**Hand-over after the customer visit: penguin iceberg show robot**

The customer runs touring winter shows for schools and builds and repairs its own stage equipment. It wants a radio-controlled show robot: a carved iceberg with two penguins, standing in the middle of a long, low wheeled frame. One penguin stands on top. The other slides down the front with a staff in its hand. The robot crosses the stage lengthwise while both penguins face the audience. They need two a year.

- **Transport:** it must fit a van space 1,350 mm long, 700 mm wide and 750 mm high. One person carries it, at most 7 kg, and will grab it by the ice.
- **Look:** each penguin is at least 200 mm tall, and the controls are out of the audience's sight.
- **Frame:** it reaches at least 250 mm past the scenery at both ends, so that it meets a chair leg first.
- **Driving:** at least 0.5 m/s on smooth, dry indoor floors. It turns on the spot in a 1.5 m aisle and climbs the halls' 1 in 12 access ramps.
- **Power:** 12 V on board, for 20 minutes of driving. It charges within 18 hours from the customer's 18 V adaptors (5.5 × 2.1 mm barrel plug, plus on the centre).
- **Stop:** minders will strike the emergency stop with 45 N. Releasing it must not start the robot, and losing the radio signal must stop it.
- **Service:** their technician must reach the electrics with no more than one hand tool.

Our own shop cuts, bends, welds, machines, prints and paints, and has a joinery corner. Outside we can call on foundries, moulders, spring makers, platers, board houses and the usual drive and hardware dealers.

# The design

**What the stage and the ramp ask for**

I aim at 5.1 kg, but work the loads with 5.7 kg, or 56 N, in case the scenery comes out heavy. If the robot rides on its drive wheels alone, each bears half of that, 28 N. The other hard load is the 45 N on the stop button.

A 1 in 12 ramp needs 56 / 12 = 4.7 N, plus about 1.6 N of rolling drag: 6.3 N in all. The ramp's foot is harder. Wheels 1,068 mm apart bridge a gap of 534 / 24 = 22 mm there, exactly where a middle wheel should grip.

**Where the drive goes**

The frame is 1,200 by 410 mm, with a castor near each corner. Driving at one end would be simple, but the far corner would then swing on a radius of about 1,150 mm, a 2.3 m circle. Two drive wheels on the middle line sweep 1,268 mm.

Six rigid wheels would lose the drive on the first uneven floor. So each drive wheel gets its own sprung arm, 160 mm long, which lets it drop 22 mm and rise 4 mm.

**A frame that may bend**

The rails are 10 × 10 × 1 mm tube in aluminium 6063-T6. A 20 mm tube of the same wall is nine times as stiff, and that counts against it here. At the ramp's foot the arms just cover the 22 mm, and what the frame gives there keeps them off their lower stops.

The price is a soft rail, about 1.3 N/mm at mid-span. On a level floor each arm meets a shoulder after 4 mm, and the wheel then takes the rest. At the ramp's foot the tyre still takes 11 N, so the front rail bears at most 28 - 11 = 17 N and sags 17 / 1.3 = 13 mm. At that bend the plain tube sees 12 × 69,000 × 5 × 13 / 1,068² = 47 MPa. Three times that at a hole's edge is about 140 MPa, against a yield of about 170.

A blow on the stop at the ramp's foot is the frame's weakest case. It adds 45 × 410 / 380 = 49 N to the rear rail's 17 N. A plain tube would sag 22 + 4 = 26 mm before the wheel's shoulder helped, and a hole's edge would see about 280 MPa. So a solid 10 × 10 mm bar in 6061-T6, 500 mm long, is bonded under that rail. Together they have 3,970 mm⁴ against the tube's 490, and the upper face lies 12.4 mm from the neutral line. At the posts, 494 mm from the castors, that gives 33 × 494 × 12.4 / 3,970 = 51 MPa, and about 150 MPa at a hole's edge. Past the bar's ends the tube sees 33 × 284 × 5 / 490 = 96 MPa, and has no hole in its upper or lower wall before the castors. The bond carries about 1,100 / (8 × 210) = 0.7 MPa.

The barred rail is about four times as stiff, 5.2 N/mm, and gives only 3 mm under its 17 N. With a drop of 17 mm the rear wheel would hang in the air at the ramp's foot; hence the 22 mm.

Welding would soften the thin tube at its joints, so the frame is screwed. Headed square plugs are bonded into the ends of the long rails and posts. Sleeves inside the tubes take the pull of the cross bolts, which could otherwise crush the 1 mm walls; only the two screws under the posts bear on the rear rail's bar instead. Three solid 10 mm cross members in 6061-T6 carry the drives, the deck and the iceberg.

**Arms, springs and motors**

Each arm is bent from 3 mm aluminium 5052. Its upright cheek holds the motor. A steel pin turns in two flanged bushes in a block under a cross member.

The spring presses halfway along the arm. It has a rate of 0.73 N/mm and is compressed from 64 to 36 mm: 28 × 0.73 = 20 N, or 10 N at the tyre. Motor and wheel add about 5 N. With a friction of 0.6, the two tyres pull 2 × 15 × 0.6 = 18 N, against the 6.3 N needed on an even slope. With the wheel 22 mm down at the ramp's foot, the spring is 47 mm long and still gives 17 × 0.73 = 12 N. That is 6 N at the tyre, or 11 N with motor and wheel.

The long drop needs a long guide pin, and the screw under it ends 9 mm above the floor. A rise of 10 mm would set it down on the floor, so the shoulder stops the wheel after 4 mm.

A wheel on its shoulder puts 56 N into the guide pin. The cheek is 30 mm high there, and alone sees 28 × 80 / 450 = 5 MPa. The cross member sees 56 × 69 / 92 = 42 MPa at its 4.5 mm hole. A blow on the stop can about double that on the rear side, and the hole's edge sees about 2.2 times as much: 2 × 42 × 2.2 = 185 MPa, against a yield of about 240 MPa.

The bought 36 mm gear motor gives 1.5 N m at 110 rpm. The ramp needs 3.2 N × 0.05 m = 0.16 N m per wheel, and the tyre slips long before the motor's limit. The 100 mm wheel runs at π × 0.1 × 110 / 60 = 0.58 m/s.

**An iceberg that is also the bonnet**

The electrics need a cover and the ice needs to be light, so the ice is hollow. A moulded skin would need tooling that two robots a year cannot justify. I mill two foam blocks, hollowed from below in terraces to a wall of about 12 mm. Their seam leans 13 degrees, so the right block closes the joint as it is lowered on to the left one.

Both are glued to a 4 mm plywood base. Two tapered pegs lead the base on to the frame, and four thumb screws pull on steel tee nuts, so no fastener bears on foam. The glued rim is mostly 10 mm wide or more, and over 1 m long. Lifting the robot by the ice puts 56 / 10,000 = 0.006 MPa on it.

A separate foam crag stands behind, on a plywood plate across two posts. Its sawn front lies on the blocks' leaning back.

**Penguins without moulds**

The figures are sintered in PA12 and painted; bodies and heads are 1.2 mm shells. Each body has a front lid. Powder comes out through its opening, and the feet are glued from inside. The big penguin stands on a beech dowel. The small one is glued to the slope by its back, with a second dowel. Its staff hangs on a pair of magnets and rests in an open fork on the front rail.

**Stop, power and leads**

The console is a bent 2 mm sheet behind the posts, hidden by the ice. Its top is level, so the stop is struck from above. The button's middle lies at most 42 mm outside the castors' contact: 45 × 42 = 1,900 N mm of tipping, against about 56 × 178 = 10,000 N mm from the weight.

The stop drops a relay that only the start button picks up again. It also shuts the gates before both motor bridges. The controller's program is to stop both motors once the receiver's pulses have failed for 0.2 s, and the receiver is to be set to send none when it loses the radio signal; neither is in the model yet.

Ten NiMH cells give 12 V and 2 Ah. Each bridge is limited to 2 A. The motor cables rise to the deck in slack bends, so the arms can swing. The console's leads run down behind the left strut and under the rear rail. Every lead ends in a keyed plug.

**Building it and opening it**

The clip slides on the front rail before its plugs go in. Frame, posts, the bar under the rear rail, struts and castors follow. Each drive is built on the bench and held by three screws. Then come deck, battery and console, and last the iceberg, the peak and the staff.

To open it, pull off the staff, take out the peak's two M3 screws and lift the peak away, then turn out the thumb screws by hand and lift the ice straight up.

**Check against the brief**

- Two a year: met; no piece needs a mould or a die.
- Van space: met; 1,203 mm over the screw heads, about 560 mm from flipper to console, 641 mm high.
- 7 kg: met on estimate, 5.1 to 5.7 kg; to be weighed.
- Lifting by the ice: not shown yet; to be tested. The rim's 0.006 MPa is an even share, and a grip on the crag puts 56 / (2 × π × 10 × 11) = 0.08 MPa on its two glued pegs. The foam's grade must be fixed and its strength set against both before release.
- Penguins of 200 mm: met; about 265 and 226 mm.
- Controls out of sight: met from the front; from the side, or during a turn on the spot, they show. To ask the customer: is that acceptable, given that a screen all round would hinder a hand reaching for the stop?
- Frame 250 mm past the scenery: met; over 300 mm at both ends.
- Meeting a chair leg: missed, if the leg stands fast. The robot brings 5.7 × 0.58² / 2 = 1.0 J, and an end rail struck in its middle springs back from only about 0.5 J. Both end rails must become solid 10 mm bars in 6061-T6, good for about 1.8 J.
- 0.5 m/s: met at rated speed, 0.58 m/s.
- 1.5 m aisle: met; 1,268 mm.
- 1 in 12 ramp: to be tested. The even slope has ample grip. At the foot the arms reach the floor, and leave about 11 N on each tyre where about 5 N is needed. With the arm on its shoulder, the screw under each guide pin clears a level floor by 5 mm; a sharp crest takes nearly all of that, and the screw may touch. Its head must be made lower, or the arm's 4 mm rise shorter.
- 20 minutes: met on nominal capacity; 2 Ah / 4.1 A = 29 minutes at the current limit.
- 18 hours' charge: 2 / 0.18 × 1.4 = 16 hours; to be tested.
- 12 V, and the 18 V adaptor's plug: met.
- 45 N on the stop: to be tested, on the level and at a ramp's foot. The foot, where the wheels hang low, is the frame's weakest case: a hole's edge in the rear rail sees about 150 MPa there, against 170.
- No restart on release: met by the relay circuit. Stop on signal loss: to be tested.
- One hand tool: met; one 2 mm hex key.

design.py (build123d, millimetres) builds the pieces and their assembly, and ends with product, the parts list, where each made piece names the folder of its shop programs. Its other words: bodies: what moves as one, the first standing still; joins: how the copies of a body hold; joints: a tree, each at 0 in the pose drawn; stops: copies that meet at the end of a range; rolls: how it runs on the floor; springs: their two ends; cables: drawn only; order: each copy with the way it comes from, and how far; show: about six seconds of the product at work; along: threaded on before the wire is fixed; yearly: how many are made in a year; spec: the ratings, loads, sizes and flows of such a product; drives: what moves each axis. Part 1 of 3:

FILE: design.py
"""Penguin iceberg robot: a carved foam iceberg with two penguins on a castored tube frame, over a sprung two-wheel drive."""
import functools
import math

from build123d import *


UP = (Align.CENTER, Align.CENTER, Align.MIN)
DOWN = (Align.CENTER, Align.CENTER, Align.MAX)
SIDES = (-1, 1)
M3_CLEAR, M4_CLEAR, BORE_CHAMFER, TAP_ROOM = 3.4, 4.5, 0.4, 2
TAP_CORE = {3: 2.5, 4: 3.3}
EXTRUDED, BAR, BENT, STEEL = "aluminium 6063-T6", "aluminium 6061-T6", "aluminium 5052-H32", "steel C45"

# Frame
TUBE, TUBE_WALL, TUBE_R = 10, 1, 1
FRAME_L, END_RAIL_L = 1200, 410
RAIL_Y, RAIL_Z = 190, 70
PLUG_HEAD, PLUG_W, PLUG_L, PLUG_R, PLUG_LEAD = 3, 7.8, 18, 0.5, 0.4  # a headed square plug is bonded into each end of rails and posts
PLUG_CROSS, PLUG_BORE, PLUG_THREAD = 13, 9, 7.5
RAIL_L = FRAME_L - 2 * TUBE  # rails and posts are measured over their plugs
RAIL_TOP, RAIL_FOOT = RAIL_Z + TUBE / 2, RAIL_Z - TUBE / 2
FRONT_SPARE_X, REAR_SPARE_X = -456, 197  # a spare hole in each long rail
RAIL_BAR_L = 500  # a solid bar, bonded under the rear rail, takes the blows on the stop
PIVOT_X, GUIDE_X, RIB_X, CROSS_L = -160, -80, 70, 2 * RAIL_Y - TUBE  # three cross members of solid bar
CROSS_X = (PIVOT_X, GUIDE_X, RIB_X)
POST_X, POST_L = 40, 240
POST_TOP = RAIL_TOP + POST_L
STRUT_X, STRUT_END = 138, 7  # foot of a strut, which rises at 45 degrees; tube beyond each bolt
STRUT_SPAN = (STRUT_X - POST_X) * math.sqrt(2)
STRUT_Z = RAIL_Z + STRUT_X - POST_X
BOLT_SLEEVE_D, BOLT_SLEEVE_BORE, BOLT_SLEEVE_LEAD = 5, 3.2, 0.2  # a sleeve takes each bolt's pull across a tube
BOLT_SLEEVE_HOLE, BOLT_SLEEVE_L = 5.2, TUBE - TUBE_WALL
CASTOR_X = 534
SADDLE_L, SADDLE_W, SADDLE_T, SADDLE_R, SADDLE_IN, SADDLE_BOLT = 80, 44, 1, 1, 10.2, 35
CASTOR_D, CASTOR_W, CASTOR_TRAIL, CASTOR_RIM = 50, 18, 12, 36
CASTOR_PLATE, CASTOR_HOLES = (58, 40, 2), (46, 28)
CLIP_X, CLIP_L, CLIP_WALL, CLIP_SCREW = -270, 58, 2, -16
FORK_MOUTH = 12  # the way by which the staff is taken out of its fork

# Iceberg. Its front, its back and the seam between the two blocks are planes that lean in.
DECK_T = 4
ICE_Z, PLATFORM_Z = RAIL_TOP + DECK_T, 376
FRONT_Y, FRONT_LEAN = -250, 20
SEAM_X, SEAM_LEAN = -15, 13
BACK_Y, BACK_KNEE, BACK_LEAN = 178, 136, 24  # upright to the knee, and clear of all that the posts carry
SHOULDER_R, ICE_FOOT = 7, 9  # round of the platform's edge; upright foot of each block
SHOULDER_ANGLES = [math.radians(a) for a in (0, 20, 40, 60)]
FOOT_Z = ICE_Z + ICE_FOOT
RIGHT_ROWS = [  # z; x of the front ridge; kink, side ridge and hollow as x, y; x of the back ridge
    (FOOT_Z, 224, (243, -186), (268, -34), (156, 82), 106),
    (135, 186, (204, -168), (223, -26), (138, 78), 100),
    (180, 151, (168, -152), (180, -18), (120, 73), 90),
    (230, 106, (128, -134), (147, -8), (103, 66), 80),
    (280, 60, (90, -114), (118, 2), (89, 58), 70),
    (330, 36, (62, -92), (92, 12), (76, 51), 62),
    (PLATFORM_Z, 26, (44, -70), (70, 14), (64, 45), 56),
]
LEFT_ROWS = [  # z; how far the front stands out of its plane; x of the front ridge; side ridge as x, y; x of the back ridge; rounding
    (FOOT_Z, 0, -232, (-256, -20), -202, 58),
    (135, 0, -218, (-243, -18), -198, 46),
    (180, 0, -204, (-230, -14), -195, 37),
    (230, 0, -188, (-215, -10), -190, 30),
    (280, 0, -170, (-199, -6), -184, 26),
    (330, 1, -153, (-180, -4), -173, 22),
    (370, 6, -140, (-160, -6), -155, 18),
    (410, 15, -128, (-138, -12), -135, 13),
    (450, 25, -120, (-125, -20), -122, 8),
    (485, 34, -121, (-123, -30), -121, 5),
]
WALL_CREST = [(-165, 438), (-125, 461), (-70, 473), (-15, 475), (50, 458)]  # y, z along the top of the chute's wall
WALL_DOWELS, WALL_DOWEL_IN = [(-112, -100), (-112, 30)], 22  # and their length in the block below
SEAM_ROUND = 6
COVE_X, COVE_Z, COVE_R, COVE_DEPTH = -55, 272, 240, 11  # the hollow behind the small penguin
CRAG_Z, CRAG_ROUND = POST_TOP + DECK_T, 4
CRAG_ROWS = [  # z and six corners
    (CRAG_Z + ICE_FOOT, (-190, 64), (74, 60), (95, 104), (71, 164), (-70, 178), (-172, 152)),
    (388, (-187, 72), (61, 75), (83, 108), (69, 150), (-75, 152), (-170, 135)),
    (418, (-185, 78), (49, 94), (73, 117), (64, 141), (-80, 134), (-168, 122)),
]
LEDGE, LEDGE_R = [(63, 430), (68, 382), (110, 362)], 10  # x, z of the step in the crag's right end
ICE_WALL, SEAT_WALL, SEAT_FROM = 12, 34, 220  # thinnest wall; the front's wall from that height up, behind the small penguin
HOLLOW_STEPS = [ICE_Z + 35 + 18 * k for k in range(14)]  # the hollow narrows in terraces
PEG_D, PEG_L, PEG_TIP, PEG_TAPER, PEG_HOLE, PEG_PILOT, PEG_BORE = 10, 20, 5, 9, 10.1, 2, 14
CRAG_PEGS = [(-28, 130), (28, 130)]
DOWEL_D, DOWEL_HOLE, DOWEL_L, DOWEL_IN = 8, 8.1, 50, 20  # dowels under the big penguin and behind the small one, and their length inside a penguin
PAD_W, PAD_H, PAD_T, PAD_BED = 27, 17, 1.5, 0.3
PADS = [(-146, 100, 0), (106, 98, 0), (105, 177, -35), (-156, 200, 80)]  # x, z and turn on the front

SHELL, GLUE_GAP, PIN_D, PIN_PLAY = 1.2, 0.15, 6, 0.3
NECK_D, NECK_H, FLANGE, LIP = 36, 22, 1.5, 3
BACKREST_D, FLIPPER_WALL = 44, 1.6  # the small penguin is glued to the ice by a pad on its back; flippers are hollow
BIG = dict(
    at=(-22, 20, PLATFORM_Z + 10), turn=(0, 0, 0),
    rows=[(0, 94, 64), (12, 118, 86), (35, 127, 96), (80, 129, 100), (120, 121, 95), (148, 102, 82), (168, 74, 68)],  # z, width, depth
    rim=[(-19, 176), (-23, 120), (-22, 60), (-25, 26), (-50, 8)], window=(70, 96, 92),  # y, z of the lid's edge; width, height and z of the opening
    head_r=42, head_z=213, band_r=39, band_h=17,
    foot=(28, 42, 10), foot_at=(31, -4), foot_splay=8,  # width, length, thickness
    beak=[(33, 0, 38, 40), (44, -1, 35, 36), (54, -2, 27, 25), (62, -3, 15, 13), (65, -3, 5, 4)],  # out from the head's middle, z, width, height
    eye=(42, 25))  # round and up from the beak
SMALL = dict(
    at=(-80, -236, 228), turn=(0, 0, -8),
    rows=[(0, 56, 56), (10, 92, 92), (30, 123, 123), (62, 140, 140), (94, 135, 135), (120, 109, 109), (140, 68, 68)],
    rim=[(-18, 146), (-40, 112), (-50, 70), (-45, 32), (-36, 1)], window=(56, 70, 70),
    head_r=40, head_z=176, band_r=39, band_h=13,
    foot=(22, 41, 10), foot_at=(14, -5), foot_splay=38,
    beak=[(32, 2, 32, 26), (42, 1, 29, 22), (51, 0, 20, 14), (58, -1, 10, 7), (60, -1, 4, 3)],
    eye=(32, 19))
FLIPPER_ROWS = [(0, 0.25), (0.05, 0.65), (0.18, 0.95), (0.4, 1), (0.65, 0.85), (0.85, 0.6), (0.96, 0.35), (1, 0.12)]  # share of the length and of the full size
FLIPPERS = {  # shoulder, tip, the way its flat side faces, width, thickness, a point on its peg and the peg's way
    "big left": (BIG, (40, 0, 166), (90, -8, 48), (1, 0, 0.4), 42, 19, (47, 0, 142), (1, 0, 0)),
    "big right": (BIG, (-41, 2, 166), (-110, 26, 78), (-1, 0, 0.8), 36, 17, (-45, 5, 148), (-1, 0, 0)),
    "small left": (SMALL, (48, 26, 126), (38, -80, 96), (1, -0.2, 0.7), 64, 26, (48, 0, 118), (1, 0, 0.7)),
    "small right": (SMALL, (-36, -6, 134), (-112, -56, 82), (-0.4, -0.2, 1), 40, 16, (-44, -12, 124), (-0.7, -0.2, 0.7)),
}
HOOD_TILT = 15  # the big head parts on this slant
SLEEVE_D, SLEEVE_H = 42, 13  # the big face sits on the neck by a closed sleeve
EYE_D, EYE_BULGE, PATCH_D, PATCH_BULGE, PUPIL_D, RELIEF = 20, 3, 34, 3.5, 4, 1.2
PATCH_SHIFT, BEAK_ROOM = 3, 16.5  # a white patch lies outward of its pupil, and keeps clear of the beak
BROW_AT, BROW_T = (42, 44), 2.4
BROW = [[(-20, 2), (-8, 9), (6, 11), (18, 3), (27, -11)], [(25, -13), (15, -3), (4, 3), (-6, 0), (-17, -6)]]  # upper and lower edge
TAIL_ROOT, TAIL_TIP, TAIL_W, TAIL_T = (18, 28, 148), (104, 86, 120), 30, 3
STAFF_D, STAFF_TOP, STAFF_FOOT = 12, (-174, -266, 290), (-270, -204, 42)
GRIP_W, GRIP_H, GRIP_T, GRIP_IN = 42, 44, 16, 14
MAGNET_D, MAGNET_T, MAGNET_HOLE = 6, 3, 6.2  # a pair of magnets holds the staff in the grip
COLLAR_AT, COLLAR_L, COLLAR_T = 78, 34, 5

# Drives, two alike. A drive's own frame: z outward along the axle from the motor's face, y up.
WHEEL_D, WHEEL_W, WHEEL_Y, WHEEL_RIM, WHEEL_WEB = 100, 20, 150, 84, 4
AXLE_Z, MOTOR_Y = WHEEL_D / 2, 130
MOTOR_D, MOTOR_GEARS, MOTOR_CAN, ENCODER_D, ENCODER_L = 36, 39.5, 57, 32, 14  # planetary gear motor of 36 mm, 51 to 1
MOTOR_BOSS, MOTOR_BOSS_H, MOTOR_PCD, MOTOR_THREAD = 22, 2.5, 28, 7
MOTOR_SHAFT, MOTOR_SHAFT_L, MOTOR_FLAT, MOTOR_FLAT_L = 8, 20, 3, 15  # the flat's distance from the axis, and its length
MOTOR_PLUG, MOTOR_PLUG_UP = (15, 5, 4.5), 7.2
MOTOR_L, MOTOR_NM, MOTOR_RPM = MOTOR_GEARS + MOTOR_CAN + ENCODER_L, 1.5, 110
HUB_Z, HUB_BOSS, HUB_BOSS_L, HUB_FLANGE, HUB_FLANGE_T, HUB_SPIGOT, HUB_SPIGOT_L, HUB_PCD = 4, 20, 8, 40, 5, 13.9, 4, 30
HUB_BORE, GRUB_L = 8.02, 6  # a slip fit on the motor's shaft
HUB_GRUB_Z, WEB_Z = HUB_Z + HUB_BOSS_L / 2, HUB_Z + HUB_BOSS_L + HUB_FLANGE_T
MOTORS = [Plane((0, side * MOTOR_Y, AXLE_Z), x_dir=(-side, 0, 0), z_dir=(0, side, 0)).location for side in SIDES]

# Swing arms and their springs. An arm's origin lies under the middle of its motor's face, on its own underside.
ARM_Z, ARM_T, ARM_R, ARM_INSIDE = 24, 3, 4, 47  # inside from the cheek to the ear
ARM_NOSE, ARM_TAIL, ARM_FLOOR, ARM_WAIST_X, ARM_NECK_X, ARM_CORNER = 11, 21, 30, -100, -50, 8  # metal round pivot and axle; width of the floor
PIVOT_Z, PIVOT_Y, PIVOT_D, PIVOT_THREAD, PIVOT_HOLE, PIVOT_PLAY = 43, MOTOR_Y - ARM_INSIDE / 2, 7.95, 9, 4.1, 0.3
BUSH_BORE, BUSH_D, BUSH_SEAT, BUSH_L, BUSH_FLANGE, BUSH_T = 8, 10, 9.97, 7.5, 15, 1
BLOCK_W, BLOCK_H, BLOCK_L = 16, 30, ARM_INSIDE - 2 * (BUSH_T + PIVOT_PLAY)
BLOCK_SCREWS, BLOCK_THREAD, BLOCK_CHAMFER = 20, 8, 0.6
DROOP, BUMP = 8, 1.5  # degrees: a wheel drops 22 and rises 4. The rails are drawn straight; the front one sags by about 3, the rear one by 1
GUIDE_Y, GUIDE_SLOT, GUIDE_SLOT_SHIFT = 116, (11, 6.6), 1.5  # the slot lies about the middle of the pin's way through the arm
GUIDE_D, GUIDE_BODY, GUIDE_HEAD, GUIDE_HEAD_T, GUIDE_THREAD = 6, 9, 14, 2, 9
GUIDE_FOOT, GUIDE_SHOULDER = 11.9, 29.2  # where the arm's floor meets the washer at DROOP, and the shoulder at BUMP
SPRING_D, SPRING_WIRE, SPRING_COILS, SPRING_FREE = 13, 1.2, 17, 64  # 0.73 N/mm each: the drive wheels bear about 60% of the weight
SPRING_Z = ARM_Z + ARM_T
SPRING_L = RAIL_FOOT - GUIDE_HEAD_T - SPRING_Z
WASHER_D, WASHER_T = 9, 0.8

# The plywood base that is glued under the iceberg, and what holds it to the frame
BASE = [(-226, -242, 46), (214, -242, 14), (256, -34, 14), (148, 76, 30), (104, 176, 10), (-201, 176, 10), (-247, -20, 60)]  # x, y, corner radius
BASE_WINDOWS = [[(-214, -124), (-55, -124), (-55, -165), (55, -165), (55, 165), (-55, 165), (-55, 124), (-198, 124), (-230, -20)],
                [(88, -222), (186, -222), (224, -40), (128, 70), (88, 116)], [(-140, -222), (52, -222), (52, -200), (-140, -200)],
                [(-138, -180), (-75, -180), (-75, -140), (-138, -140)]]
BASE_PEGS, BASE_PEG_HOLE = [(RIB_X, side * 130) for side in SIDES], 10.4
THUMB_Y, THUMB_HEAD, THUMB_DISC, THUMB_HIGH, THUMB_COLLAR, THUMB_L = 155, 16, 3.5, 9.5, 8, 16
THUMBS = [(x, side * THUMB_Y) for x in (PIVOT_X, RIB_X) for side in SIDES]
TEE_FLANGE, TEE_T, TEE_H, TEE_BARREL, TEE_HOLE = 15, 1.1, 5, 5.3, 5.5

# Deck, panel and electrics
DECK = [(-206, -84), (-24, -84), (-24, 84), (-96, 84), (-96, 104), (-144, 104), (-144, 84), (-206, 84)]
DECK_R, DECK_SCREW_Y = 8, 72
DECK_SCREWS = [(x, side * DECK_SCREW_Y) for x in (PIVOT_X, GUIDE_X) for side in SIDES]
BATTERY, CELL_D, BATTERY_AT = (51, 72, 29), 14.4, (-178, 0)  # two layers of five AA cells
STRAP_W, STRAP_T, SLOT = 20, 1, (23, 3)
TIE_W, TIE_T, TIE_HEAD = 2.5, 1, 4.5
MOTOR_TIES, MOTOR_BUNDLE = [(-35, side * 45) for side in SIDES], (7, 4.2)  # width and height of what a tie holds
DECK_TIE, PANEL_TIE, BUNDLE = (-120, 95), (-12, 250), (14, 2.4)  # the panel's leads; on the panel as x, z
PEAK_FRONT = 116
SHEET, SHEET_R = 2, 2
PANEL_X, PANEL_Y, PANEL_Z, PANEL_H, PANEL_DEEP, PANEL_R = (-72, 47), RAIL_Y + TUBE / 2, 312, 76, 44, 6  # a leg on the posts, and a level top
PANEL_BOLTS = [(side * POST_X, z) for side in SIDES for z in (244, 276)]
CONTROLS_Y, STOP_HOLE, START_X, START_HOLE, SWITCH_X, SWITCH_CUT = 25, 16.2, 31, 12.2, -36, (19.4, 13)
JACK_X, JACK_HOLE, JACK_DEEP = -60, 8.2, 13
BOARD, BOARD_AT, BOARD_HOLES, STANDOFF_L = (90, 120, 1.6), (-92, 0), (78, 108), 10
BOARD_Z = ICE_Z + STANDOFF_L
BOARD_SCREWS = [(a * BOARD_HOLES[0] / 2, b * BOARD_HOLES[1] / 2) for a in SIDES for b in SIDES]
STANDOFFS = [(BOARD_AT[0] + x, BOARD_AT[1] + y) for x, y in BOARD_SCREWS]
XT = dict(pitch=5, ends=5.2, wide=5.2, high=10.7, plug=18, pin=1.2, hole=1.8)  # AMASS XT30
VH = dict(pitch=3.96, ends=5, wide=8.5, high=9.4, plug=15, pin=1.1, hole=1.7)  # JST VH
XH = dict(pitch=2.5, ends=5, wide=5.8, high=7, plug=10, pin=0.6, hole=1)  # JST XH
SOCKETS = {  # kind, poles, middle on the board, turn; only the two motors' plugs fit each other's socket, and none stands before the controller's USB port
    "battery": (XT, 2, (-38, 40), 90), "switch": (VH, 2, (-5, 48.3), 0), "stop": (XH, 2, (-8, 30), 0), "start": (XH, 5, (7, 29), 0), "charge": (XH, 3, (-39, 22), -90),
    "receiver": (XH, 4, (-39, -36), -90), "front motor": (XH, 6, (38, -22), -90), "rear motor": (XH, 6, (38, 10), -90)}
RECEIVER, RECEIVER_AT = (36, 24, 12), (-185, -62)


def tan(degrees):
    return math.tan(math.radians(degrees))


def front_y(z):
    return FRONT_Y + (z - ICE_Z) * tan(FRONT_LEAN)


def back_y(z):
    return BACK_Y - (z - BACK_KNEE) * tan(BACK_LEAN)


def seam_x(z):
    return SEAM_X - (z - ICE_Z) * tan(SEAM_LEAN)


def on_front(x, z):
    """The iceberg's front at that place, with its normal outward."""
    return Plane((x, front_y(z), z), x_dir=(1, 0, 0), z_dir=(0, -1, tan(FRONT_LEAN)))


def stand(bird):
    return Location(bird["at"], bird["turn"])


SEAM_PLANE = Plane((SEAM_X, 0, ICE_Z), x_dir=(0, 1, 0), z_dir=(1, 0, tan(SEAM_LEAN)))
BACK_PLANE = Plane((0, BACK_Y, BACK_KNEE), x_dir=(1, 0, 0), z_dir=(0, 1, tan(BACK_LEAN)))
SEAT_Z = SMALL["rows"][3][0]  # the small penguin's dowel leaves its back at the widest row
BIG_DOWEL = stand(BIG) * Location((0, 0, DOWEL_IN), (180, 0, 0))
SMALL_DOWEL = Location((SMALL["at"][0], SMALL["at"][1] + SMALL["rows"][3][2] / 2 - DOWEL_IN, SMALL["at"][2] + SEAT_Z), (-90, 0, 0))
STAFF_WAY = Vector(STAFF_FOOT) - Vector(STAFF_TOP)
STAFF_L = round(STAFF_WAY.length)
STAFF = Plane(STAFF_TOP, x_dir=Vector(0, -1, 0).cross(STAFF_WAY), z_dir=STAFF_WAY)
FORK_WAY = STAFF.z_dir.cross(Vector(-1, 0, 0)).cross(STAFF.z_dir).normalized()


# Iceberg

def carved(z, corners, rounds):
    """A level section through the ice: straight facets, each ridge rounded off over its own length."""
    points = [Vector(c) for c in corners]
    ins = [p + (points[k - 1] - p).normalized() * r for k, (p, r) in enumerate(zip(points, rounds))]
    outs = [p + (points[(k + 1) % len(points)] - p).normalized() * r for k, (p, r) in enumerate(zip(points, rounds))]
    with BuildSketch(Plane.XY.offset(z)) as section:
        with BuildLine():
            for k, p in enumerate(points):
                Line(outs[k - 1], ins[k])
                Bezier(ins[k], p, outs[k])
        make_face()
    return section.sketch


def row_at(rows, z):
    """A row of sizes at any height between two given ones."""
    below, above = next(pair for pair in zip(rows, rows[1:]) if z <= pair[1][0])
    share = (z - below[0]) / (above[0] - below[0])
    return [Vector(a) + (Vector(b) - Vector(a)) * share if isinstance(a, tuple) else a + (b - a) * share for a, b in zip(below, above)]


def terrace(z):
    """The hollow's outline under the terrace at z, one wall inside both blocks."""
    _, front, _, ridge, hollow, back = row_at(RIGHT_ROWS, z)
    _, _, left_front, left_ridge, left_back, size = row_at(LEFT_ROWS, z)
    wall, near = ICE_WALL, front_y(z) + (SEAT_WALL if z >= SEAT_FROM else ICE_WALL)
    far = min(back_y(z), BACK_Y) - wall
    corners = [Vector(left_front + wall, near), Vector(front - wall, near), ridge - Vector(1.4 * wall, 0), hollow - Vector(wall, 0.4 * wall),
               Vector(back - wall, far), Vector(left_back + wall, far), left_ridge + Vector(wall, 0)]
    room = [0.48 * min((p - corners[k - 1]).length, (p - corners[(k + 1) % 7]).length) for k, p in enumerate(corners)]
    return carved(ICE_Z, corners, [min(r, most) for r, most in zip((size + 20, 36, 30, 20, 20, 36, 40), room)])


@functools.cache
def bay():
    """The hollow under the ice."""
    with BuildPart() as room:
        for z in HOLLOW_STEPS:
            extrude(terrace(z), amount=z - ICE_Z, dir=(0, 0, 1))
    return room.part


def cove(gap=0.0):
    with BuildPart() as hollow:
        with Locations(on_front(COVE_X, COVE_Z).offset(COVE_R - COVE_DEPTH)):
            Sphere(COVE_R - gap, rotation=(90, 0, 0))
    return hollow.part


@functools.cache
def ice_cuts():
    """What both blocks lose: the bay, the cove, and the holes for the dowels."""
    with BuildPart() as cuts:
        add(bay())
        add(cove())
        with Locations(BIG_DOWEL, SMALL_DOWEL):
            Cylinder(DOWEL_HOLE / 2, DOWEL_L + 2, align=UP)
    return cuts.part


def drawn_in(corners, by):
    """The corners of a section whose sides have all moved inward."""
    sides = [((corners[k - 1] - p).normalized(), (corners[(k + 1) % len(corners)] - p).normalized()) for k, p in enumerate(corners)]
    return [p + (a + b) * by / b.cross(a).Z for p, (a, b) in zip(corners, sides)]


def carve(rows, shoulder=0):
    """A block through level sections (z, corners, rounds), on an upright foot, with a round shoulder at its top."""
    sections, top, rounds = [carved(*row) for row in rows], rows[-1][0], rows[-1][2]
    with BuildPart() as ice:
        if shoulder:
            levels = [(top - shoulder * (1 - math.sin(a) / math.sin(SHOULDER_ANGLES[-1])), shoulder * (1 - math.cos(a))) for a in SHOULDER_ANGLES]
            crown = [carved(z, drawn_in(row_at([(row[0], *row[1]) for row in rows], z)[1:], by), rounds) for z, by in levels]
            loft(crown)
            sections[-1] = crown[0]
        loft(sections)
        extrude(ice.faces().sort_by(Axis.Z)[0], amount=ICE_FOOT, dir=(0, 0, -1))
        split(bisect_by=Plane.XZ.offset(-BACK_Y))
    return ice.part


@functools.cache
def right_outside():
    """The right block's ridges with the floor of the chute on top, running on past the seam."""
    past = -160
    return carve([(z, [(past, front_y(z)), (front, front_y(z)), kink, ridge, hollow, (back, back_y(z)), (past, back_y(z))],
                   [30, 10 + (z - FOOT_Z) / 12, 26, 14, 10, 13, 30]) for z, front, kink, ridge, hollow, back in RIGHT_ROWS], SHOULDER_R)


def make_right_ice():
    with BuildPart() as ice:
        add(right_outside())
        split(bisect_by=SEAM_PLANE)
        add(ice_cuts(), mode=Mode.SUBTRACT)
    return ice.part


@functools.cache
def left_outside():
    """The left block with the wall of the chute, which stands on it. Its rounded edge shows the seam."""
    with BuildPart() as ice:
        add(carve([(z, [(front, front_y(z) - out), (seam_x(z), front_y(z) - out), (seam_x(z), back_y(z)), (back, back_y(z)), ridge],
                    [size, SEAM_ROUND, SEAM_ROUND, size / 2, 1.5 * size]) for z, out, front, ridge, back, size in LEFT_ROWS]))
        with BuildSketch(Plane.YZ):
            with BuildLine():
                Spline(WALL_CREST)
                Polyline(WALL_CREST[-1], (WALL_CREST[-1][0], 520), (WALL_CREST[0][0], 520), WALL_CREST[0])
            make_face()
        extrude(amount=300, both=True, mode=Mode.SUBTRACT)
    return ice.part


def left_part(keep):
    with BuildPart() as ice:
        add(left_outside())
        split(bisect_by=Plane.XY.offset(PLATFORM_Z), keep=keep)
    return ice.part


def make_left_ice():
    with BuildPart() as ice:
        add(left_part(Keep.BOTTOM))
        add(ice_cuts(), mode=Mode.SUBTRACT)
        with Locations(*[(x, y, PLATFORM_Z) for x, y in WALL_DOWELS]):
            Hole(DOWEL_HOLE / 2, WALL_DOWEL_IN)
    return ice.part


def make_chute_wall():
    with BuildPart() as ice:
        add(left_part(Keep.TOP))
        with Locations(*[(x, y, PLATFORM_Z) for x, y in WALL_DOWELS]):
            Hole(DOWEL_HOLE / 2, DOWEL_L + 2 - WALL_DOWEL_IN)
    return ice.part


@functools.cache
def crag_outside():
    with BuildPart() as ice:
        add(carve([(z, corners, [18, 13, 9, 10, 20, 22]) for z, *corners in CRAG_ROWS], CRAG_ROUND))
        with BuildSketch(Plane.XZ) as step:
            Polygon(*LEDGE, (LEDGE[-1][0], LEDGE[0][1]), align=None)
            fillet(step.vertices().sort_by_distance(LEDGE[1])[0], LEDGE_R)
        extrude(amount=RAIL_Y, both=True, mode=Mode.SUBTRACT)
    return ice.part


def make_crag():
    with BuildPart() as ice:
        add(crag_outside())
        split(bisect_by=BACK_PLANE)
        with Locations(*[(x, y, CRAG_Z) for x, y in CRAG_PEGS]):
            Cylinder(PEG_HOLE / 2, PEG_L + 2, align=UP, mode=Mode.SUBTRACT)
    return ice.part


def make_pad():
    with BuildPart() as pad:
        with BuildSketch():
            RectangleRounded(PAD_W, PAD_H, 1)
        extrude(amount=PAD_T)
    return pad.part


# Penguins. Each stands on its own origin and faces -y; the parts of a head lie about the head's middle.

def trunk(bird, grow=0.0):
    """The body as one solid; grown for a glue gap, or shrunk for the room inside."""
    rows, sections = bird["rows"], []
    for k, (z, width, depth) in enumerate(rows):
        below, above = rows[max(k - 1, 0)], rows[min(k + 1, len(rows) - 1)]
        side = 2 * grow * math.hypot(1, (above[1] - below[1]) / 2 / (above[0] - below[0]))
        lift = grow * ((k == len(rows) - 1) - (k == 0))
        slip = lift * (above[1] - below[1]) / (above[0] - below[0])
        with BuildSketch(Plane.XY.offset(z + lift)) as section:
            Ellipse((width + side + slip) / 2, (depth + side + slip) / 2, rotation=0)
        sections.append(section.sketch)
    with BuildPart() as body:
        loft(sections)
    return body.part


def before_rim(bird, back=0.0):
    """All that lies in front of the lid's edge, with that edge moved back."""
    edge = [Vector(p) for p in bird["rim"]]
    ways = [(edge[min(k + 1, len(edge) - 1)] - edge[max(k - 1, 0)]).normalized() for k in range(len(edge))]
    rim = [(p.X - back * way.Y, p.Y + back * way.X) for p, way in zip(edge, ways)]
    with BuildPart() as room:
        with BuildSketch(Plane.YZ):
            with BuildLine():
                Spline(rim)
                Polyline(rim[-1], (-100, rim[-1][1]), (-100, rim[0][1]), rim[0])
            make_face()
        extrude(amount=100, both=True)
    return room.part


def window(bird, inset=0.0):
    width, height, z = bird["window"]
    with BuildPart() as room:
        with BuildSketch(Plane.XZ):
            with Locations((0, z)):
                SlotOverall(height - 2 * inset, width - 2 * inset, rotation=90)
        extrude(amount=100)
    return room.part


def foot_places(bird):
    x, y = bird["foot_at"]
    return [Location((side * x, y, 0), (0, 0, side * bird["foot_splay"])) for side in SIDES]


def body(bird, dowel, pads=()):
    top = bird["rows"][-1][0]
    with BuildPart() as room:
        add(trunk(bird, -SHELL))
        add(before_rim(bird, FLANGE), mode=Mode.SUBTRACT)
        with Locations(dowel * Location((0, 0, -3))):  # boss for the dowel
            Cylinder(DOWEL_D / 2 + 3, DOWEL_IN + 6, align=UP, mode=Mode.SUBTRACT)
    with BuildPart() as opening:
        add(window(bird))
        add(before_rim(bird, FLANGE + 1), mode=Mode.INTERSECT)
    with BuildPart() as shell:
        add([trunk(bird), *pads])
        add(before_rim(bird), mode=Mode.SUBTRACT)
        add(room.part, mode=Mode.SUBTRACT)
        add(opening.part, mode=Mode.SUBTRACT)
        with Locations((0, 0, top)):  # neck
            Cylinder(NECK_D / 2, NECK_H, align=UP)
        chamfer(shell.edges().sort_by(Axis.Z)[-1], 0.5)
        with Locations((0, 0, top - 2 * SHELL)):
            Cylinder(NECK_D / 2 - 2, 2 * NECK_H, align=UP, mode=Mode.SUBTRACT)
        with Locations(dowel):
            Cylinder(DOWEL_HOLE / 2 + 0.05, DOWEL_L, align=UP, mode=Mode.SUBTRACT)
        with Locations(*foot_places(bird)):
            Cylinder((PIN_D + PIN_PLAY) / 2, 4 * SHELL, mode=Mode.SUBTRACT)
        for owner, *_, peg, way in FLIPPERS.values():
            if owner is bird:
                with Locations(Plane(peg, z_dir=way)):
                    Cylinder((PIN_D + PIN_PLAY) / 2, 24, mode=Mode.SUBTRACT)
    return shell.part


def lid(bird):
    with BuildPart() as room:
        add(trunk(bird, -SHELL))
        add(before_rim(bird, -FLANGE), mode=Mode.INTERSECT)
    with BuildPart() as lip:
        add(window(bird, PIN_PLAY))
        add(before_rim(bird, LIP), mode=Mode.INTERSECT)
        add(before_rim(bird, -1), mode=Mode.SUBTRACT)
    with BuildPart() as opening:
        add(window(bird, PIN_PLAY + SHELL))
        add(before_rim(bird, -FLANGE - 1), mode=Mode.SUBTRACT)
    with BuildPart() as shell:
        add(trunk(bird))
        add(before_rim(bird, -GLUE_GAP), mode=Mode.INTERSECT)
        add(lip.part)
        add(room.part, mode=Mode.SUBTRACT)
        add(opening.part, mode=Mode.SUBTRACT)
    return shell.part


def make_big_body():
    return body(BIG, stand(BIG).inverse() * BIG_DOWEL)


def make_small_body():
    dowel = stand(SMALL).inverse() * SMALL_DOWEL
    with BuildPart() as backrest:
        with Locations(dowel):
            Cylinder(BACKREST_D / 2, DOWEL_L, align=UP)
        add(cove(GLUE_GAP).moved(stand(SMALL).inverse()), mode=Mode.INTERSECT)
    return body(SMALL, dowel, [backrest.part])


def make_big_lid():
    return lid(BIG)


def make_small_lid():
    return lid(SMALL)


def blade(name, grow=0.0, rows=FLIPPER_ROWS):
    """A flipper before it is fitted to the body."""
    _, root, tip, facing, width, thick, *_ = FLIPPERS[name]
    way, sections = Vector(tip) - Vector(root), []
    along = Plane(root, x_dir=way.cross(Vector(facing)), z_dir=way)
    for share, size in rows:
        with BuildSketch(along.offset(share * way.length)) as section:
            Ellipse(width * size / 2 + grow, thick * (0.15 + 0.85 * size) / 2 + grow)
        sections.append(section.sketch)
    with BuildPart() as solid:
        loft(sections)
    return solid.part


def flipper(name):
    """Its hollow is open toward the body, and a pillar in it carries the peg."""
    bird, *_, peg, way = FLIPPERS[name]
    with BuildPart() as room:
        add(blade(name, -FLIPPER_WALL, FLIPPER_ROWS[2:-2]))
        with Locations(Plane(peg, z_dir=way)):
            Cylinder(PIN_D, 60, mode=Mode.SUBTRACT)
    with BuildPart() as wing:
        add(blade(name))
        add(room.part, mode=Mode.SUBTRACT)
        add(trunk(bird, GLUE_GAP), mode=Mode.SUBTRACT)
        with Locations((0, 0, bird["rows"][-1][0] - 1)):  # room for the neck band
            Cylinder(bird["band_r"] + PIN_PLAY, 2 * bird["band_h"], align=UP, mode=Mode.SUBTRACT)
        with Locations(Plane(peg, z_dir=way)):
            Cylinder(PIN_D / 2, 14)
    return wing.part


def make_big_left_flipper():
    return flipper("big left")


def make_big_right_flipper():
    return flipper("big right")


def make_small_left_flipper():
    return flipper("small left")


def make_small_right_flipper():
    return flipper("small right")


def foot(bird):
    width, length, thick = bird["foot"]
    toe = width / 6
    with BuildPart() as sole:
        with BuildSketch() as plan:
            Circle(PIN_D + 1)
            Polygon((-PIN_D - 1, 0), (-width / 2, toe - length), (width / 2, toe - length), (PIN_D + 1, 0), align=None)
            with Locations((0, toe - length)):
                with GridLocations(1.8 * toe, 0, 3, 1):
                    Circle(1.2 * toe)
        extrude(amount=-thick)
        with BuildSketch(Plane.YZ):  # the instep falls to the toes
            Polygon((-length / 2, 0), (-length - 2, 0), (-length - 2, -thick / 2), align=None)
        extrude(amount=width, both=True, mode=Mode.SUBTRACT)
        Cylinder(PIN_D / 2, 5, align=UP)
        chamfer(sole.edges().sort_by(Axis.Z)[-1], 0.5)
    return sole.part


def make_big_foot():
    return foot(BIG)


def make_small_foot():
    return foot(SMALL)


def band(bird, tail=False):
    """The neck band: it lies on the shoulders and seats the head."""
    top, radius, height = bird["rows"][-1][0], bird["band_r"], bird["band_h"]
    with BuildPart() as ring:
        with BuildSketch(Plane.XZ):
            with BuildLine():
                ThreePointArc((radius - 3, top), (radius, top + height / 2), (radius - 3, top + height))
                Polyline((radius - 3, top + height), (radius - 16, top + height), (radius - 16, top + height - 3), (radius - 6, top + height - 3),
                         (radius - 6, top + SHELL), ((NECK_D + PIN_PLAY) / 2, top + SHELL), ((NECK_D + PIN_PLAY) / 2, top), (radius - 3, top))
            make_face()
        revolve(axis=Axis.Z)
        if tail:
            way = Vector(TAIL_TIP) - Vector(TAIL_ROOT)
            with BuildSketch(Plane(TAIL_ROOT, x_dir=way, z_dir=way.cross(Vector(0, 1, 0.5)))):
                with BuildLine():
                    Spline((0, 4), (0.45 * way.length, 0.55 * TAIL_W), (way.length, 2))
                    Line((way.length, 2), (way.length, -2))
                    Spline((way.length, -2), (0.6 * way.length, -0.45 * TAIL_W), (0, -4))
                    Line((0, -4), (0, 4))
                make_face()
            extrude(amount=TAIL_T / 2, both=True)
        with Locations((0, 0, bird["head_z"])):
            Sphere(bird["head_r"] + GLUE_GAP, mode=Mode.SUBTRACT)
    return ring.part


def make_big_band():
    return band(BIG)


def make_small_band():
    return band(SMALL, tail=True)


def facing(round_, up):
    """From the head's middle outward: so many degrees round from the beak, and so many up."""
    return Rotation(0, 0, round_) * Rotation(90 - up, 0, 0)


def skull(bird):
    with BuildPart() as head:
        Sphere(bird["head_r"], rotation=(0, 0, 90))
        Sphere(bird["head_r"] - SHELL, rotation=(0, 0, 90), mode=Mode.SUBTRACT)
        Cylinder((NECK_D + PIN_PLAY) / 2, 2 * bird["head_r"], align=DOWN, mode=Mode.SUBTRACT)
        with Locations(facing(0, 0)):
            Cylinder((PIN_D + PIN_PLAY) / 2, 2 * bird["head_r"], align=UP, mode=Mode.SUBTRACT)
    return head.part


HOOD_PLANE = Plane(facing(0, -HOOD_TILT))


def make_big_face():
    with BuildPart() as sleeve:
        with BuildSketch(Plane.XY.offset(-BIG["head_r"])):
            Circle(SLEEVE_D / 2)
            Circle((NECK_D + PIN_PLAY) / 2, mode=Mode.SUBTRACT)
        extrude(amount=SLEEVE_H)
        Sphere(BIG["head_r"], rotation=(0, 0, 90), mode=Mode.INTERSECT)
    with BuildPart() as face:
        add(skull(BIG))
        split(bisect_by=HOOD_PLANE)
        add(sleeve.part)
        with Locations(*[facing(side * BIG["eye"][0], BIG["eye"][1]) for side in SIDES]):
            Cylinder((PUPIL_D + PIN_PLAY) / 2, 2 * BIG["head_r"], align=UP, mode=Mode.SUBTRACT)
    return face.part


def make_big_hood():
    inside = BIG["head_r"] - SHELL
    with BuildPart() as hood:
        add(skull(BIG))
        split(bisect_by=HOOD_PLANE, keep=Keep.BOTTOM)
        with BuildSketch(Plane.YZ.rotated((HOOD_TILT, 0, 0))):  # lip that locates the face
            Polygon((LIP, inside + 0.4), (0.5, inside + 0.4), (0.5, inside - 0.3), (-LIP, inside - 0.5), (-LIP, inside - 1.6), (LIP, inside - 1.6), align=None)
        revolve(axis=Axis((0, 0, 0), HOOD_PLANE.z_dir))
        Cylinder((SLEEVE_D + PIN_PLAY) / 2, 2 * BIG["head_r"], align=DOWN, mode=Mode.SUBTRACT)
    return hood.part


def make_small_head():
    with BuildPart() as head:
        add(skull(SMALL))
        with Locations(*[facing(side * SMALL["eye"][0], SMALL["eye"][1]) * Location((0, 0, SMALL["head_r"] - 1)) for side in SIDES]):
            Cylinder(PUPIL_D / 2, PATCH_BULGE + 1.5, align=UP)  # the pupil is the peg for the eye
    return head.part


def beak(bird):
    sections = []
    for out, z, width, height in bird["beak"]:
        with BuildSketch(Plane.XZ.offset(out)) as section:
            with Locations((0, z)):
                with BuildLine():
                    Spline((0, -0.42 * height), (0.5 * width, -0.14 * height), (0.2 * width, 0.46 * height), (-0.2 * width, 0.46 * height), (-0.5 * width, -0.14 * height), periodic=True)
                make_face()
        sections.append(section.sketch.moved(Location((0, 0, z))))
    with BuildPart() as bill:
        loft(sections)
        Sphere(bird["head_r"] + GLUE_GAP, rotation=(0, 0, 90), mode=Mode.SUBTRACT)
        with Locations(facing(0, 0) * Location((0, 0, bird["head_r"]))):
            Cylinder(PIN_D / 2, 10)
    return bill.part


def make_big_beak():
    return beak(BIG)


def make_small_beak():
    return beak(SMALL)


def applied(outline, head_r, rim_r, bulge, rim=RELIEF):
    """A piece that lies on the head, about +z: bulge thick in its middle, and rim thick at rim_r from there."""
    sag = head_r + bulge - math.sqrt((head_r + rim) ** 2 - rim_r ** 2)
    crown = (rim_r ** 2 + sag ** 2) / (2 * sag)
    with BuildPart() as piece:
        extrude(outline, amount=2 * head_r, dir=(0, 0, 1))
        with Locations((0, 0, head_r + bulge - crown)):
            Sphere(crown, rotation=(90, 0, 0), align=(Align.CENTER,) * 3, mode=Mode.INTERSECT)
        Sphere(head_r + GLUE_GAP / 2, rotation=(90, 0, 0), mode=Mode.SUBTRACT)
    return piece.part


def make_big_eye():
    with BuildSketch() as outline:
        Circle(EYE_D / 2)
    with BuildPart() as eye:
        add(applied(outline.sketch, BIG["head_r"], EYE_D / 2, EYE_BULGE))
        with Locations((0, 0, BIG["head_r"] + 1)):
            Cylinder(PUPIL_D / 2, 5, align=DOWN)
    return eye.part


def make_small_eye():
    to_beak = facing(*SMALL["eye"]).z_axis.direction.get_angle(Vector(0, -1, 0))
    with BuildSketch() as outline:
        with Locations((PATCH_SHIFT, 0)):
            Circle(PATCH_D / 2)
    with BuildPart() as eye:
        add(applied(outline.sketch, SMALL["head_r"], PATCH_D / 2 + PATCH_SHIFT, PATCH_BULGE))
        Cylinder((PUPIL_D + PIN_PLAY) / 2, 2 * SMALL["head_r"], align=UP, mode=Mode.SUBTRACT)
        with Locations(Rotation(0, -to_beak, 0)):
            Cylinder(BEAK_ROOM, 2 * SMALL["head_r"], align=UP, mode=Mode.SUBTRACT)
    return eye.part


def brow(side):
    upper, lower = ([(side * x, y) for x, y in edge] for edge in BROW)
    with BuildSketch() as outline:
        with BuildLine():
            Spline(upper)
            Line(upper[-1], lower[0])
            Spline(lower)
            Line(lower[-1], upper[0])
        make_face()
    return applied(outline.sketch, BIG["head_r"], EYE_D, BROW_T, BROW_T)


def make_left_brow():
    return brow(1)


def make_right_brow():
    return brow(-1)


def make_staff():
    with BuildPart() as staff:
        Cylinder(STAFF_D / 2, STAFF_L, align=UP)
        Cylinder(MAGNET_HOLE / 2, MAGNET_T, align=UP, mode=Mode.SUBTRACT)
        with Locations((0, 0, MAGNET_T)):  # the drill's point
            Cone(MAGNET_HOLE / 2, 0, 0.3 * MAGNET_HOLE, align=UP, mode=Mode.SUBTRACT)
    return staff.part


def make_grip():
    """Is glued under the small penguin's flipper, and takes the staff's top."""
    with BuildPart() as grip:
        with BuildSketch(Plane.XZ) as side:
            Polygon((-GRIP_W / 2, GRIP_IN - GRIP_H), (GRIP_W / 2, GRIP_IN - GRIP_H), (GRIP_W / 2, 0), (STAFF_D, GRIP_IN), (-STAFF_D, GRIP_IN), (-GRIP_W / 2, 0), align=None)
            fillet(side.vertices(), 6)
        extrude(amount=GRIP_T / 2, both=True)
        Cylinder((STAFF_D + PIN_PLAY) / 2, GRIP_IN, align=UP, mode=Mode.SUBTRACT)
        Cylinder(MAGNET_HOLE / 2, MAGNET_T, align=DOWN, mode=Mode.SUBTRACT)
        with Locations((0, 0, 0), (0, GRIP_T / 2, -1)):  # seat for the flipper, run out over the edge
            add(blade("small right", GLUE_GAP).moved(STAFF.location.inverse() * stand(SMALL)), mode=Mode.SUBTRACT)
    return grip.part


def make_collar():
    with BuildPart() as collar:
        with BuildSketch():
            Circle(STAFF_D / 2 + 2)
            SlotOverall(COLLAR_L, STAFF_D / 2)
            Circle((STAFF_D + PIN_PLAY) / 2, mode=Mode.SUBTRACT)
        extrude(amount=COLLAR_T)
    return collar.part


# Frame. A tube lies along its own x, about its middle.

def tube(length, across=(), upright=()):
    """across, upright: (x, diameter, side) of the holes along y and along z; side 0 goes through both walls."""
    with BuildPart() as bar:
        with BuildSketch(Plane.YZ):
            RectangleRounded(TUBE, TUBE, TUBE_R)
            Rectangle(TUBE - 2 * TUBE_WALL, TUBE - 2 * TUBE_WALL, mode=Mode.SUBTRACT)
        extrude(amount=length / 2, both=True)
        for holes, way in ((across, Vector(0, 1, 0)), (upright, Vector(0, 0, 1))):
            for x, diameter, side in holes:
                with Locations(Plane(Vector(x, 0, 0) + way * side * TUBE / 2, z_dir=way)):
                    Cylinder(diameter / 2, TUBE if side else 2 * TUBE, mode=Mode.SUBTRACT)
    return bar.part


def pair(x, diameter=M3_CLEAR, side=0):
    return [(end * x, diameter, side) for end in SIDES]


def sleeved(side, *places):
    """A bolt's hole through both walls, opened up on one side for its sleeve."""
    return [hole for x in places for hole in ((x, M3_CLEAR, -side), (x, BOLT_SLEEVE_HOLE, side))]


RAIL_HOLES = pair(RAIL_L / 2 - PLUG_CROSS, side=1) + sleeved(1, *[a * CASTOR_X + b * SADDLE_BOLT for a in SIDES for b in SIDES])
POST_BOLTS = [z - POST_TOP + POST_L / 2 for z in (STRUT_Z, PANEL_BOLTS[0][1], PANEL_BOLTS[1][1])]
TUBES = {  # length, holes across, holes upright
    "front rail": (RAIL_L - 2 * PLUG_HEAD, sleeved(-1, *CROSS_X), RAIL_HOLES + [(CLIP_X + CLIP_SCREW, 2.2, -1), (FRONT_SPARE_X, M3_CLEAR, 1)]),
    "rear rail": (RAIL_L - 2 * PLUG_HEAD, sleeved(1, *CROSS_X) + sleeved(-1, -STRUT_X, STRUT_X) + [(REAR_SPARE_X, M3_CLEAR, -1)], RAIL_HOLES + pair(POST_X)),
    "end rail": (END_RAIL_L, sleeved(1, -RAIL_Y, RAIL_Y), []),
    "post": (POST_L - 2 * PLUG_HEAD, pair(POST_L / 2 - PLUG_CROSS, side=-1) + sleeved(-1, *POST_BOLTS), []),
    "strut": (round(STRUT_SPAN) + 2 * STRUT_END, sleeved(1, -STRUT_SPAN / 2, STRUT_SPAN / 2), []),
}


def make_front_rail():
    return tube(*TUBES["front rail"])


def make_rear_rail():
    return tube(*TUBES["rear rail"])


def make_end_rail():
    return tube(*TUBES["end rail"])


CROSS_MEMBERS = {  # the upright holes of each half: distance from the middle and diameter; those of 3 are tapped
    "pivot": [(DECK_SCREW_Y, 3), *[(PIVOT_Y + side * BLOCK_SCREWS / 2, M4_CLEAR) for side in SIDES], (THUMB_Y, M4_CLEAR)],
    "spring": [(DECK_SCREW_Y, 3), (GUIDE_Y, M4_CLEAR)],
    "peg": [(BASE_PEGS[1][1], M3_CLEAR), (THUMB_Y, M4_CLEAR)]}


def cross_member(holes):
    """Tapped in both ends for the rails."""
    with BuildPart() as bar:
        Box(CROSS_L, TUBE, TUBE)
        for out, diameter in holes:
            with GridLocations(2 * out, 0, 2, 1):
                Hole(diameter / 2)
        with Locations(*[Plane((end * CROSS_L / 2, 0, 0), z_dir=(end, 0, 0)) for end in SIDES]):
            Cylinder(1.5, PLUG_THREAD, align=DOWN, mode=Mode.SUBTRACT)
            Cylinder(1.25, PLUG_BORE, align=DOWN, mode=Mode.SUBTRACT)
    return bar.part


def make_pivot_member():
    return cross_member(CROSS_MEMBERS["pivot"])


def make_spring_member():
    return cross_member(CROSS_MEMBERS["spring"])


def make_peg_member():
    return cross_member(CROSS_MEMBERS["peg"])


def make_rail_bar():
    """Deepens the rear rail under the console. The posts' screws pass through it."""
    with BuildPart() as bar:
        Box(RAIL_BAR_L, TUBE, TUBE)
        with GridLocations(2 * POST_X, 0, 2, 1):
            Hole(M3_CLEAR / 2)
    return bar.part


def make_post():
    return tube(*TUBES["post"])


def make_strut():
    return tube(*TUBES["strut"])


def turned(steps, lead=0.4):
    """A round piece about z from (diameter, from, to) steps, chamfered at both ends."""
    outline = [(diameter / 2, z) for diameter, *ends in steps for z in ends]
    (r0, z0), (r1, z1) = outline[0], outline[-1]
    with BuildPart() as piece:
        with BuildSketch(Plane.XZ):
            Polygon((0, z0), (r0 - lead, z0), (r0, z0 + lead), *outline[1:-1], (r1, z1 - lead), (r1 - lead, z1), (0, z1), align=None)
        revolve(axis=Axis.Z)
    return piece.part


def make_tube_plug():
    """Its head stops on the tube's end and takes the joint's screw; its square shank lines up the cross screw."""
    with BuildPart() as plug:
        with BuildSketch():
            RectangleRounded(TUBE, TUBE, TUBE_R)
        extrude(amount=-PLUG_HEAD)
        with BuildSketch():
            RectangleRounded(PLUG_W, PLUG_W, PLUG_R)
        extrude(amount=-PLUG_L)
        chamfer(plug.faces().sort_by(Axis.Z)[0].edges(), PLUG_LEAD)
        Cylinder(1.5, PLUG_THREAD, align=DOWN, mode=Mode.SUBTRACT)
        Cylinder(1.25, PLUG_BORE, align=DOWN, mode=Mode.SUBTRACT)
        with Locations(Plane((0, 0, -PLUG_CROSS), z_dir=(1, 0, 0))):
            Cylinder(1.5, TUBE, mode=Mode.SUBTRACT)
    return plug.part


BOLT_SLEEVE_STEPS = [(BOLT_SLEEVE_D, -BOLT_SLEEVE_L, 0)]


def make_bolt_sleeve():
    """Drops through one wall of a tube and bears on the other."""
    with BuildPart() as sleeve:
        add(turned(BOLT_SLEEVE_STEPS, BOLT_SLEEVE_LEAD))
        Hole(BOLT_SLEEVE_BORE / 2)
    return sleeve.part


def make_saddle():
    """A hat section over the rail, whose brims carry a castor. The brims' underside is z = 0."""
    side, top = SADDLE_IN / 2 + SADDLE_T / 2, TUBE + SADDLE_T / 2
    with BuildPart() as saddle:
        with BuildSketch(Plane.YZ):
            with BuildLine():
                FilletPolyline((-SADDLE_W / 2, SADDLE_T / 2), (-side, SADDLE_T / 2), (-side, top), (side, top), (side, SADDLE_T / 2), (SADDLE_W / 2, SADDLE_T / 2), radius=SADDLE_R + SADDLE_T / 2)
                offset(amount=SADDLE_T / 2, kind=Kind.INTERSECTION)
            make_face()
            Rectangle(SADDLE_W, 3 * TUBE, mode=Mode.INTERSECT)
        extrude(amount=SADDLE_L / 2, both=True)
        with GridLocations(*CASTOR_HOLES, 2, 2):
            Hole(M4_CLEAR / 2)
        with GridLocations(2 * SADDLE_BOLT, 0, 2, 1):
            Hole(M3_CLEAR / 2)
    return saddle.part


def make_clip():
    """A sleeve on the front rail, with a fork that steadies the staff. It is drawn about the rail's axis."""
    eye = Location((-CLIP_X, RAIL_Y, -RAIL_Z)) * STAFF.offset((STAFF_TOP[2] - RAIL_Z) / -STAFF.z_dir.Z).location
    with BuildPart() as clip:
        with BuildSketch(Plane.YZ):
            RectangleRounded(TUBE + 2 * CLIP_WALL, TUBE + 2 * CLIP_WALL, 3)
        extrude(amount=CLIP_L / 2, both=True)
        with Locations(eye):
            Cylinder(STAFF_D / 2 + 2.5, TUBE)
        with Locations((eye.position.X + STAFF_D / 2, eye.position.Y / 2, 0)):
            Box(STAFF_D, -eye.position.Y, TUBE / 2)
        Box(CLIP_L, TUBE + PIN_PLAY, TUBE + PIN_PLAY, mode=Mode.SUBTRACT)
        with BuildSketch(Plane(eye.position, x_dir=FORK_WAY, z_dir=STAFF.z_dir)):
            with Locations((FORK_MOUTH / 2, 0)):
                SlotCenterToCenter(FORK_MOUTH, STAFF_D + PIN_PLAY)
        extrude(amount=TUBE, both=True, mode=Mode.SUBTRACT)
        with Locations((CLIP_SCREW, 0, 0)):
            Cylinder(M3_CLEAR / 2, TUBE, align=DOWN, mode=Mode.SUBTRACT)
    return clip.part


# Castor, about its king pin. The plate's top is z = 0; the wheel trails at -x, under the plate's middle.
CASTOR_AXLE = Location((-CASTOR_TRAIL, 0, CASTOR_D / 2 - RAIL_FOOT), (90, 0, 0))


def make_castor_plate():
    length, width, thick = CASTOR_PLATE
    with BuildPart() as plate:
        with BuildSketch():
            with Locations((-CASTOR_TRAIL, 0)):
                RectangleRounded(length, width, 4)
                with GridLocations(*CASTOR_HOLES, 2, 2):
                    Circle(M4_CLEAR / 2, mode=Mode.SUBTRACT)
        extrude(amount=-thick)
        with Locations((0, 0, -thick)):  # upper ball race
            Cone(12.5, 10, 3, align=DOWN)
        Cylinder(3, 10.2, align=DOWN)
        with Locations((0, 0, -10.1)):  # the king pin's head
            Cylinder(5, 1.5, align=DOWN)
    return plate.part


def make_castor_fork():
    inside, sheet, crown = CASTOR_W + 4, 2, -8
    with BuildPart() as fork:
        with BuildSketch(Plane.YZ):
            with Locations((0, crown - CASTOR_D)):
                RectangleRounded(inside + 2 * sheet, 2 * CASTOR_D, 2 * sheet)
                RectangleRounded(inside, 2 * (CASTOR_D - sheet), sheet, mode=Mode.SUBTRACT)
        extrude(amount=CASTOR_D, both=True)
        with BuildSketch(Plane.XZ):
            with Locations((CASTOR_AXLE.position.X, CASTOR_AXLE.position.Z)):
                Circle(7)
            with Locations((3 - CASTOR_TRAIL, crown - 3)):
                Rectangle(42, 6)
            make_hull()
        extrude(amount=CASTOR_D, both=True, mode=Mode.INTERSECT)
        with Locations((0, 0, crown)):  # lower ball race
            Cone(10, 12.5, 2.9, align=UP)
        Cylinder(3.05, 24, mode=Mode.SUBTRACT)
        with Locations(CASTOR_AXLE):
            Cylinder(2.5, inside + 2 * sheet)
            with Locations(*[(0, 0, side * (inside / 2 + sheet + 0.75)) for side in SIDES]):  # rivet heads
                Cylinder(4, 1.5)
    return fork.part


def make_castor_wheel():
    with BuildPart() as wheel:
        Cylinder(CASTOR_D / 2, CASTOR_W)
        fillet(wheel.edges().filter_by(GeomType.CIRCLE), 4)
        Hole(CASTOR_RIM / 2)
    return wheel.part


def make_castor_centre():
    with BuildPart() as centre:
        Cylinder(CASTOR_RIM / 2, CASTOR_W)
        with Locations(*[(0, 0, side * CASTOR_W / 2) for side in SIDES]):
            Cylinder(CASTOR_RIM / 2 - 2.5, 6, mode=Mode.SUBTRACT)
        Cylinder(6, CASTOR_W + 3.6)
        Hole(2.55)
    return centre.part


# Drive

def bolt_circle(diameter):
    return [(diameter / 2 * math.cos(a), diameter / 2 * math.sin(a)) for a in map(math.radians, range(45, 360, 90))]


MOTOR_SCREWS, WHEEL_SCREWS = bolt_circle(MOTOR_PCD), bolt_circle(HUB_PCD)

def make_motor():
    """Gearbox, can and encoder in a row, with a six-way socket at the tail. The gearbox's face is z = 0."""
    with BuildPart() as motor:
        add([turned([(MOTOR_D, -MOTOR_GEARS, 0)]), turned([(MOTOR_D - 0.2, -MOTOR_GEARS - MOTOR_CAN, -MOTOR_GEARS)], 1)])
        Cylinder(ENCODER_D / 2, MOTOR_L, align=DOWN)
        Cylinder(MOTOR_BOSS / 2, MOTOR_BOSS_H, align=UP)
        Cylinder(MOTOR_SHAFT / 2 + 0.05, 2 * MOTOR_THREAD, mode=Mode.SUBTRACT)
        with Locations(*MOTOR_SCREWS):
            Cylinder(1.5, MOTOR_THREAD, align=DOWN, mode=Mode.SUBTRACT)
        with Locations((0, MOTOR_PLUG_UP, -MOTOR_L)):
            Box(*MOTOR_PLUG, align=DOWN)
    return motor.part


def make_motor_shaft():
    with BuildPart() as shaft:
        add(turned([(MOTOR_SHAFT, -MOTOR_THREAD, MOTOR_SHAFT_L)]))
        with Locations((MOTOR_FLAT + 1, 0, MOTOR_SHAFT_L)):
            Box(2, MOTOR_SHAFT, MOTOR_FLAT_L, align=DOWN, mode=Mode.SUBTRACT)
    return shaft.part


HUB_STEPS = [(HUB_BOSS, HUB_Z, HUB_Z + HUB_BOSS_L), (HUB_FLANGE, HUB_Z + HUB_BOSS_L, WEB_Z), (HUB_SPIGOT, WEB_Z, WEB_Z + HUB_SPIGOT_L)]


def make_hub():
    with BuildPart() as hub:
        add(turned(HUB_STEPS))
        Hole(HUB_BORE / 2, 2 * WEB_Z)
        chamfer(hub.edges().filter_by(GeomType.CIRCLE).filter_by(lambda e: e.radius < HUB_BORE * 0.6), BORE_CHAMFER)
        with Locations(*WHEEL_SCREWS):
            Hole(2, 2 * WEB_Z)
        with Locations(Plane((0, 0, HUB_GRUB_Z), z_dir=(1, 0, 0))):
            Cylinder(2, HUB_BOSS, align=UP, mode=Mode.SUBTRACT)
    return hub.part


def make_wheel_centre():
    with BuildPart() as wheel:
        with BuildSketch(Plane.XY.offset(WHEEL_Y - MOTOR_Y)):
            Circle(WHEEL_RIM / 2)
            Circle(WHEEL_RIM / 2 - 3, mode=Mode.SUBTRACT)
        extrude(amount=WHEEL_W / 2, both=True)
        with BuildSketch(Plane.XY.offset(WEB_Z)):
            Circle(WHEEL_RIM / 2 - 1)
            Circle(HUB_SPIGOT / 2 + 0.05, mode=Mode.SUBTRACT)
            with Locations(*WHEEL_SCREWS):
                Circle(M4_CLEAR / 2, mode=Mode.SUBTRACT)
            with PolarLocations(0.35 * WHEEL_RIM, 8):
                Circle(7, mode=Mode.SUBTRACT)
        extrude(amount=WHEEL_WEB)
    return wheel.part


def make_tyre():
    with BuildPart() as tyre:
        with Locations((0, 0, WHEEL_Y - MOTOR_Y)):
            Cylinder(WHEEL_D / 2, WHEEL_W)
            fillet(tyre.edges().filter_by(GeomType.CIRCLE), 5)
            Hole(WHEEL_RIM / 2)
    return tyre.part


# Swing arms: a floor with a long cheek for the motor and a short ear; a pin between the two turns in the pivot block

ARM_BEND, ARM_FROM = ARM_R + ARM_T, PIVOT_X - ARM_NOSE
AXLE_UP, PIVOT_UP = AXLE_Z - ARM_Z, PIVOT_Z - ARM_Z


def arm_floor():
    """The rear arm's flat between its two bends."""
    ear, cheek = ARM_R - ARM_INSIDE, -ARM_R
    with BuildSketch() as floor:
        Polygon((ARM_FROM, ear), (PIVOT_X + ARM_NOSE, ear), (PIVOT_X + ARM_NOSE, ear + ARM_T), (ARM_WAIST_X, -ARM_FLOOR),
                (ARM_TAIL, -ARM_FLOOR), (ARM_TAIL, cheek), (ARM_FROM, cheek), align=None)
        fillet(floor.vertices().sort_by_distance((PIVOT_X + ARM_NOSE, ear + ARM_T, 0))[0], ARM_T)
        fillet(floor.vertices().sort_by_distance((ARM_TAIL, -ARM_FLOOR, 0))[0], ARM_CORNER)
        with Locations((GUIDE_X + GUIDE_SLOT_SHIFT, GUIDE_Y - MOTOR_Y)):
            SlotOverall(*GUIDE_SLOT, mode=Mode.SUBTRACT)
    return floor.sketch


def arm_cheek():
    """Its y is the height above the arm's underside. It stays low under the cross members."""
    low, high = PIVOT_UP + ARM_NOSE, AXLE_UP + ARM_TAIL
    with BuildSketch() as cheek:
        Polygon((ARM_FROM, ARM_BEND), (ARM_TAIL, ARM_BEND), (ARM_TAIL, high), (-ARM_TAIL, high), (ARM_NECK_X, low), (ARM_FROM, low), align=None)
        fillet(cheek.vertices().filter_by_position(Axis.Y, low, high), ARM_CORNER)
        with Locations((0, AXLE_UP)):
            Circle(MOTOR_BOSS / 2 + 0.1, mode=Mode.SUBTRACT)
    return cheek.sketch


def arm_ear():
    with BuildSketch() as ear:
        with Locations((ARM_FROM, ARM_BEND)):
            Rectangle(2 * ARM_NOSE, PIVOT_UP + ARM_NOSE - ARM_BEND, align=Align.MIN)
        fillet(ear.vertices().group_by(Axis.Y)[-1], ARM_CORNER)
    return ear.sketch


def make_rear_arm():
    with BuildPart() as arm:
        extrude(arm_floor(), amount=ARM_T, dir=(0, 0, 1))
        for flange, y, side, end in ((arm_cheek(), 0, 1, ARM_TAIL), (arm_ear(), -ARM_INSIDE, -1, PIVOT_X + ARM_NOSE)):
            extrude(Plane.XZ.offset(-y) * flange, amount=ARM_T, dir=(0, side, 0))
            with BuildSketch(Plane.YZ.offset(ARM_FROM)):
                with Locations((y - side * ARM_R, ARM_BEND)):
                    Circle(ARM_BEND)
                    Circle(ARM_R, mode=Mode.SUBTRACT)
                    with Locations((side * ARM_BEND / 2, -ARM_BEND / 2)):
                        Rectangle(ARM_BEND, ARM_BEND, mode=Mode.INTERSECT)
            extrude(amount=end - ARM_FROM)
        with Locations(Plane.XZ):
            with Locations((PIVOT_X, PIVOT_UP)):
                Hole(PIVOT_HOLE / 2, 2 * ARM_INSIDE)
            with Locations(*[(x, AXLE_UP + y) for x, y in MOTOR_SCREWS]):
                Hole(M3_CLEAR / 2, 2 * ARM_T)
    return arm.part
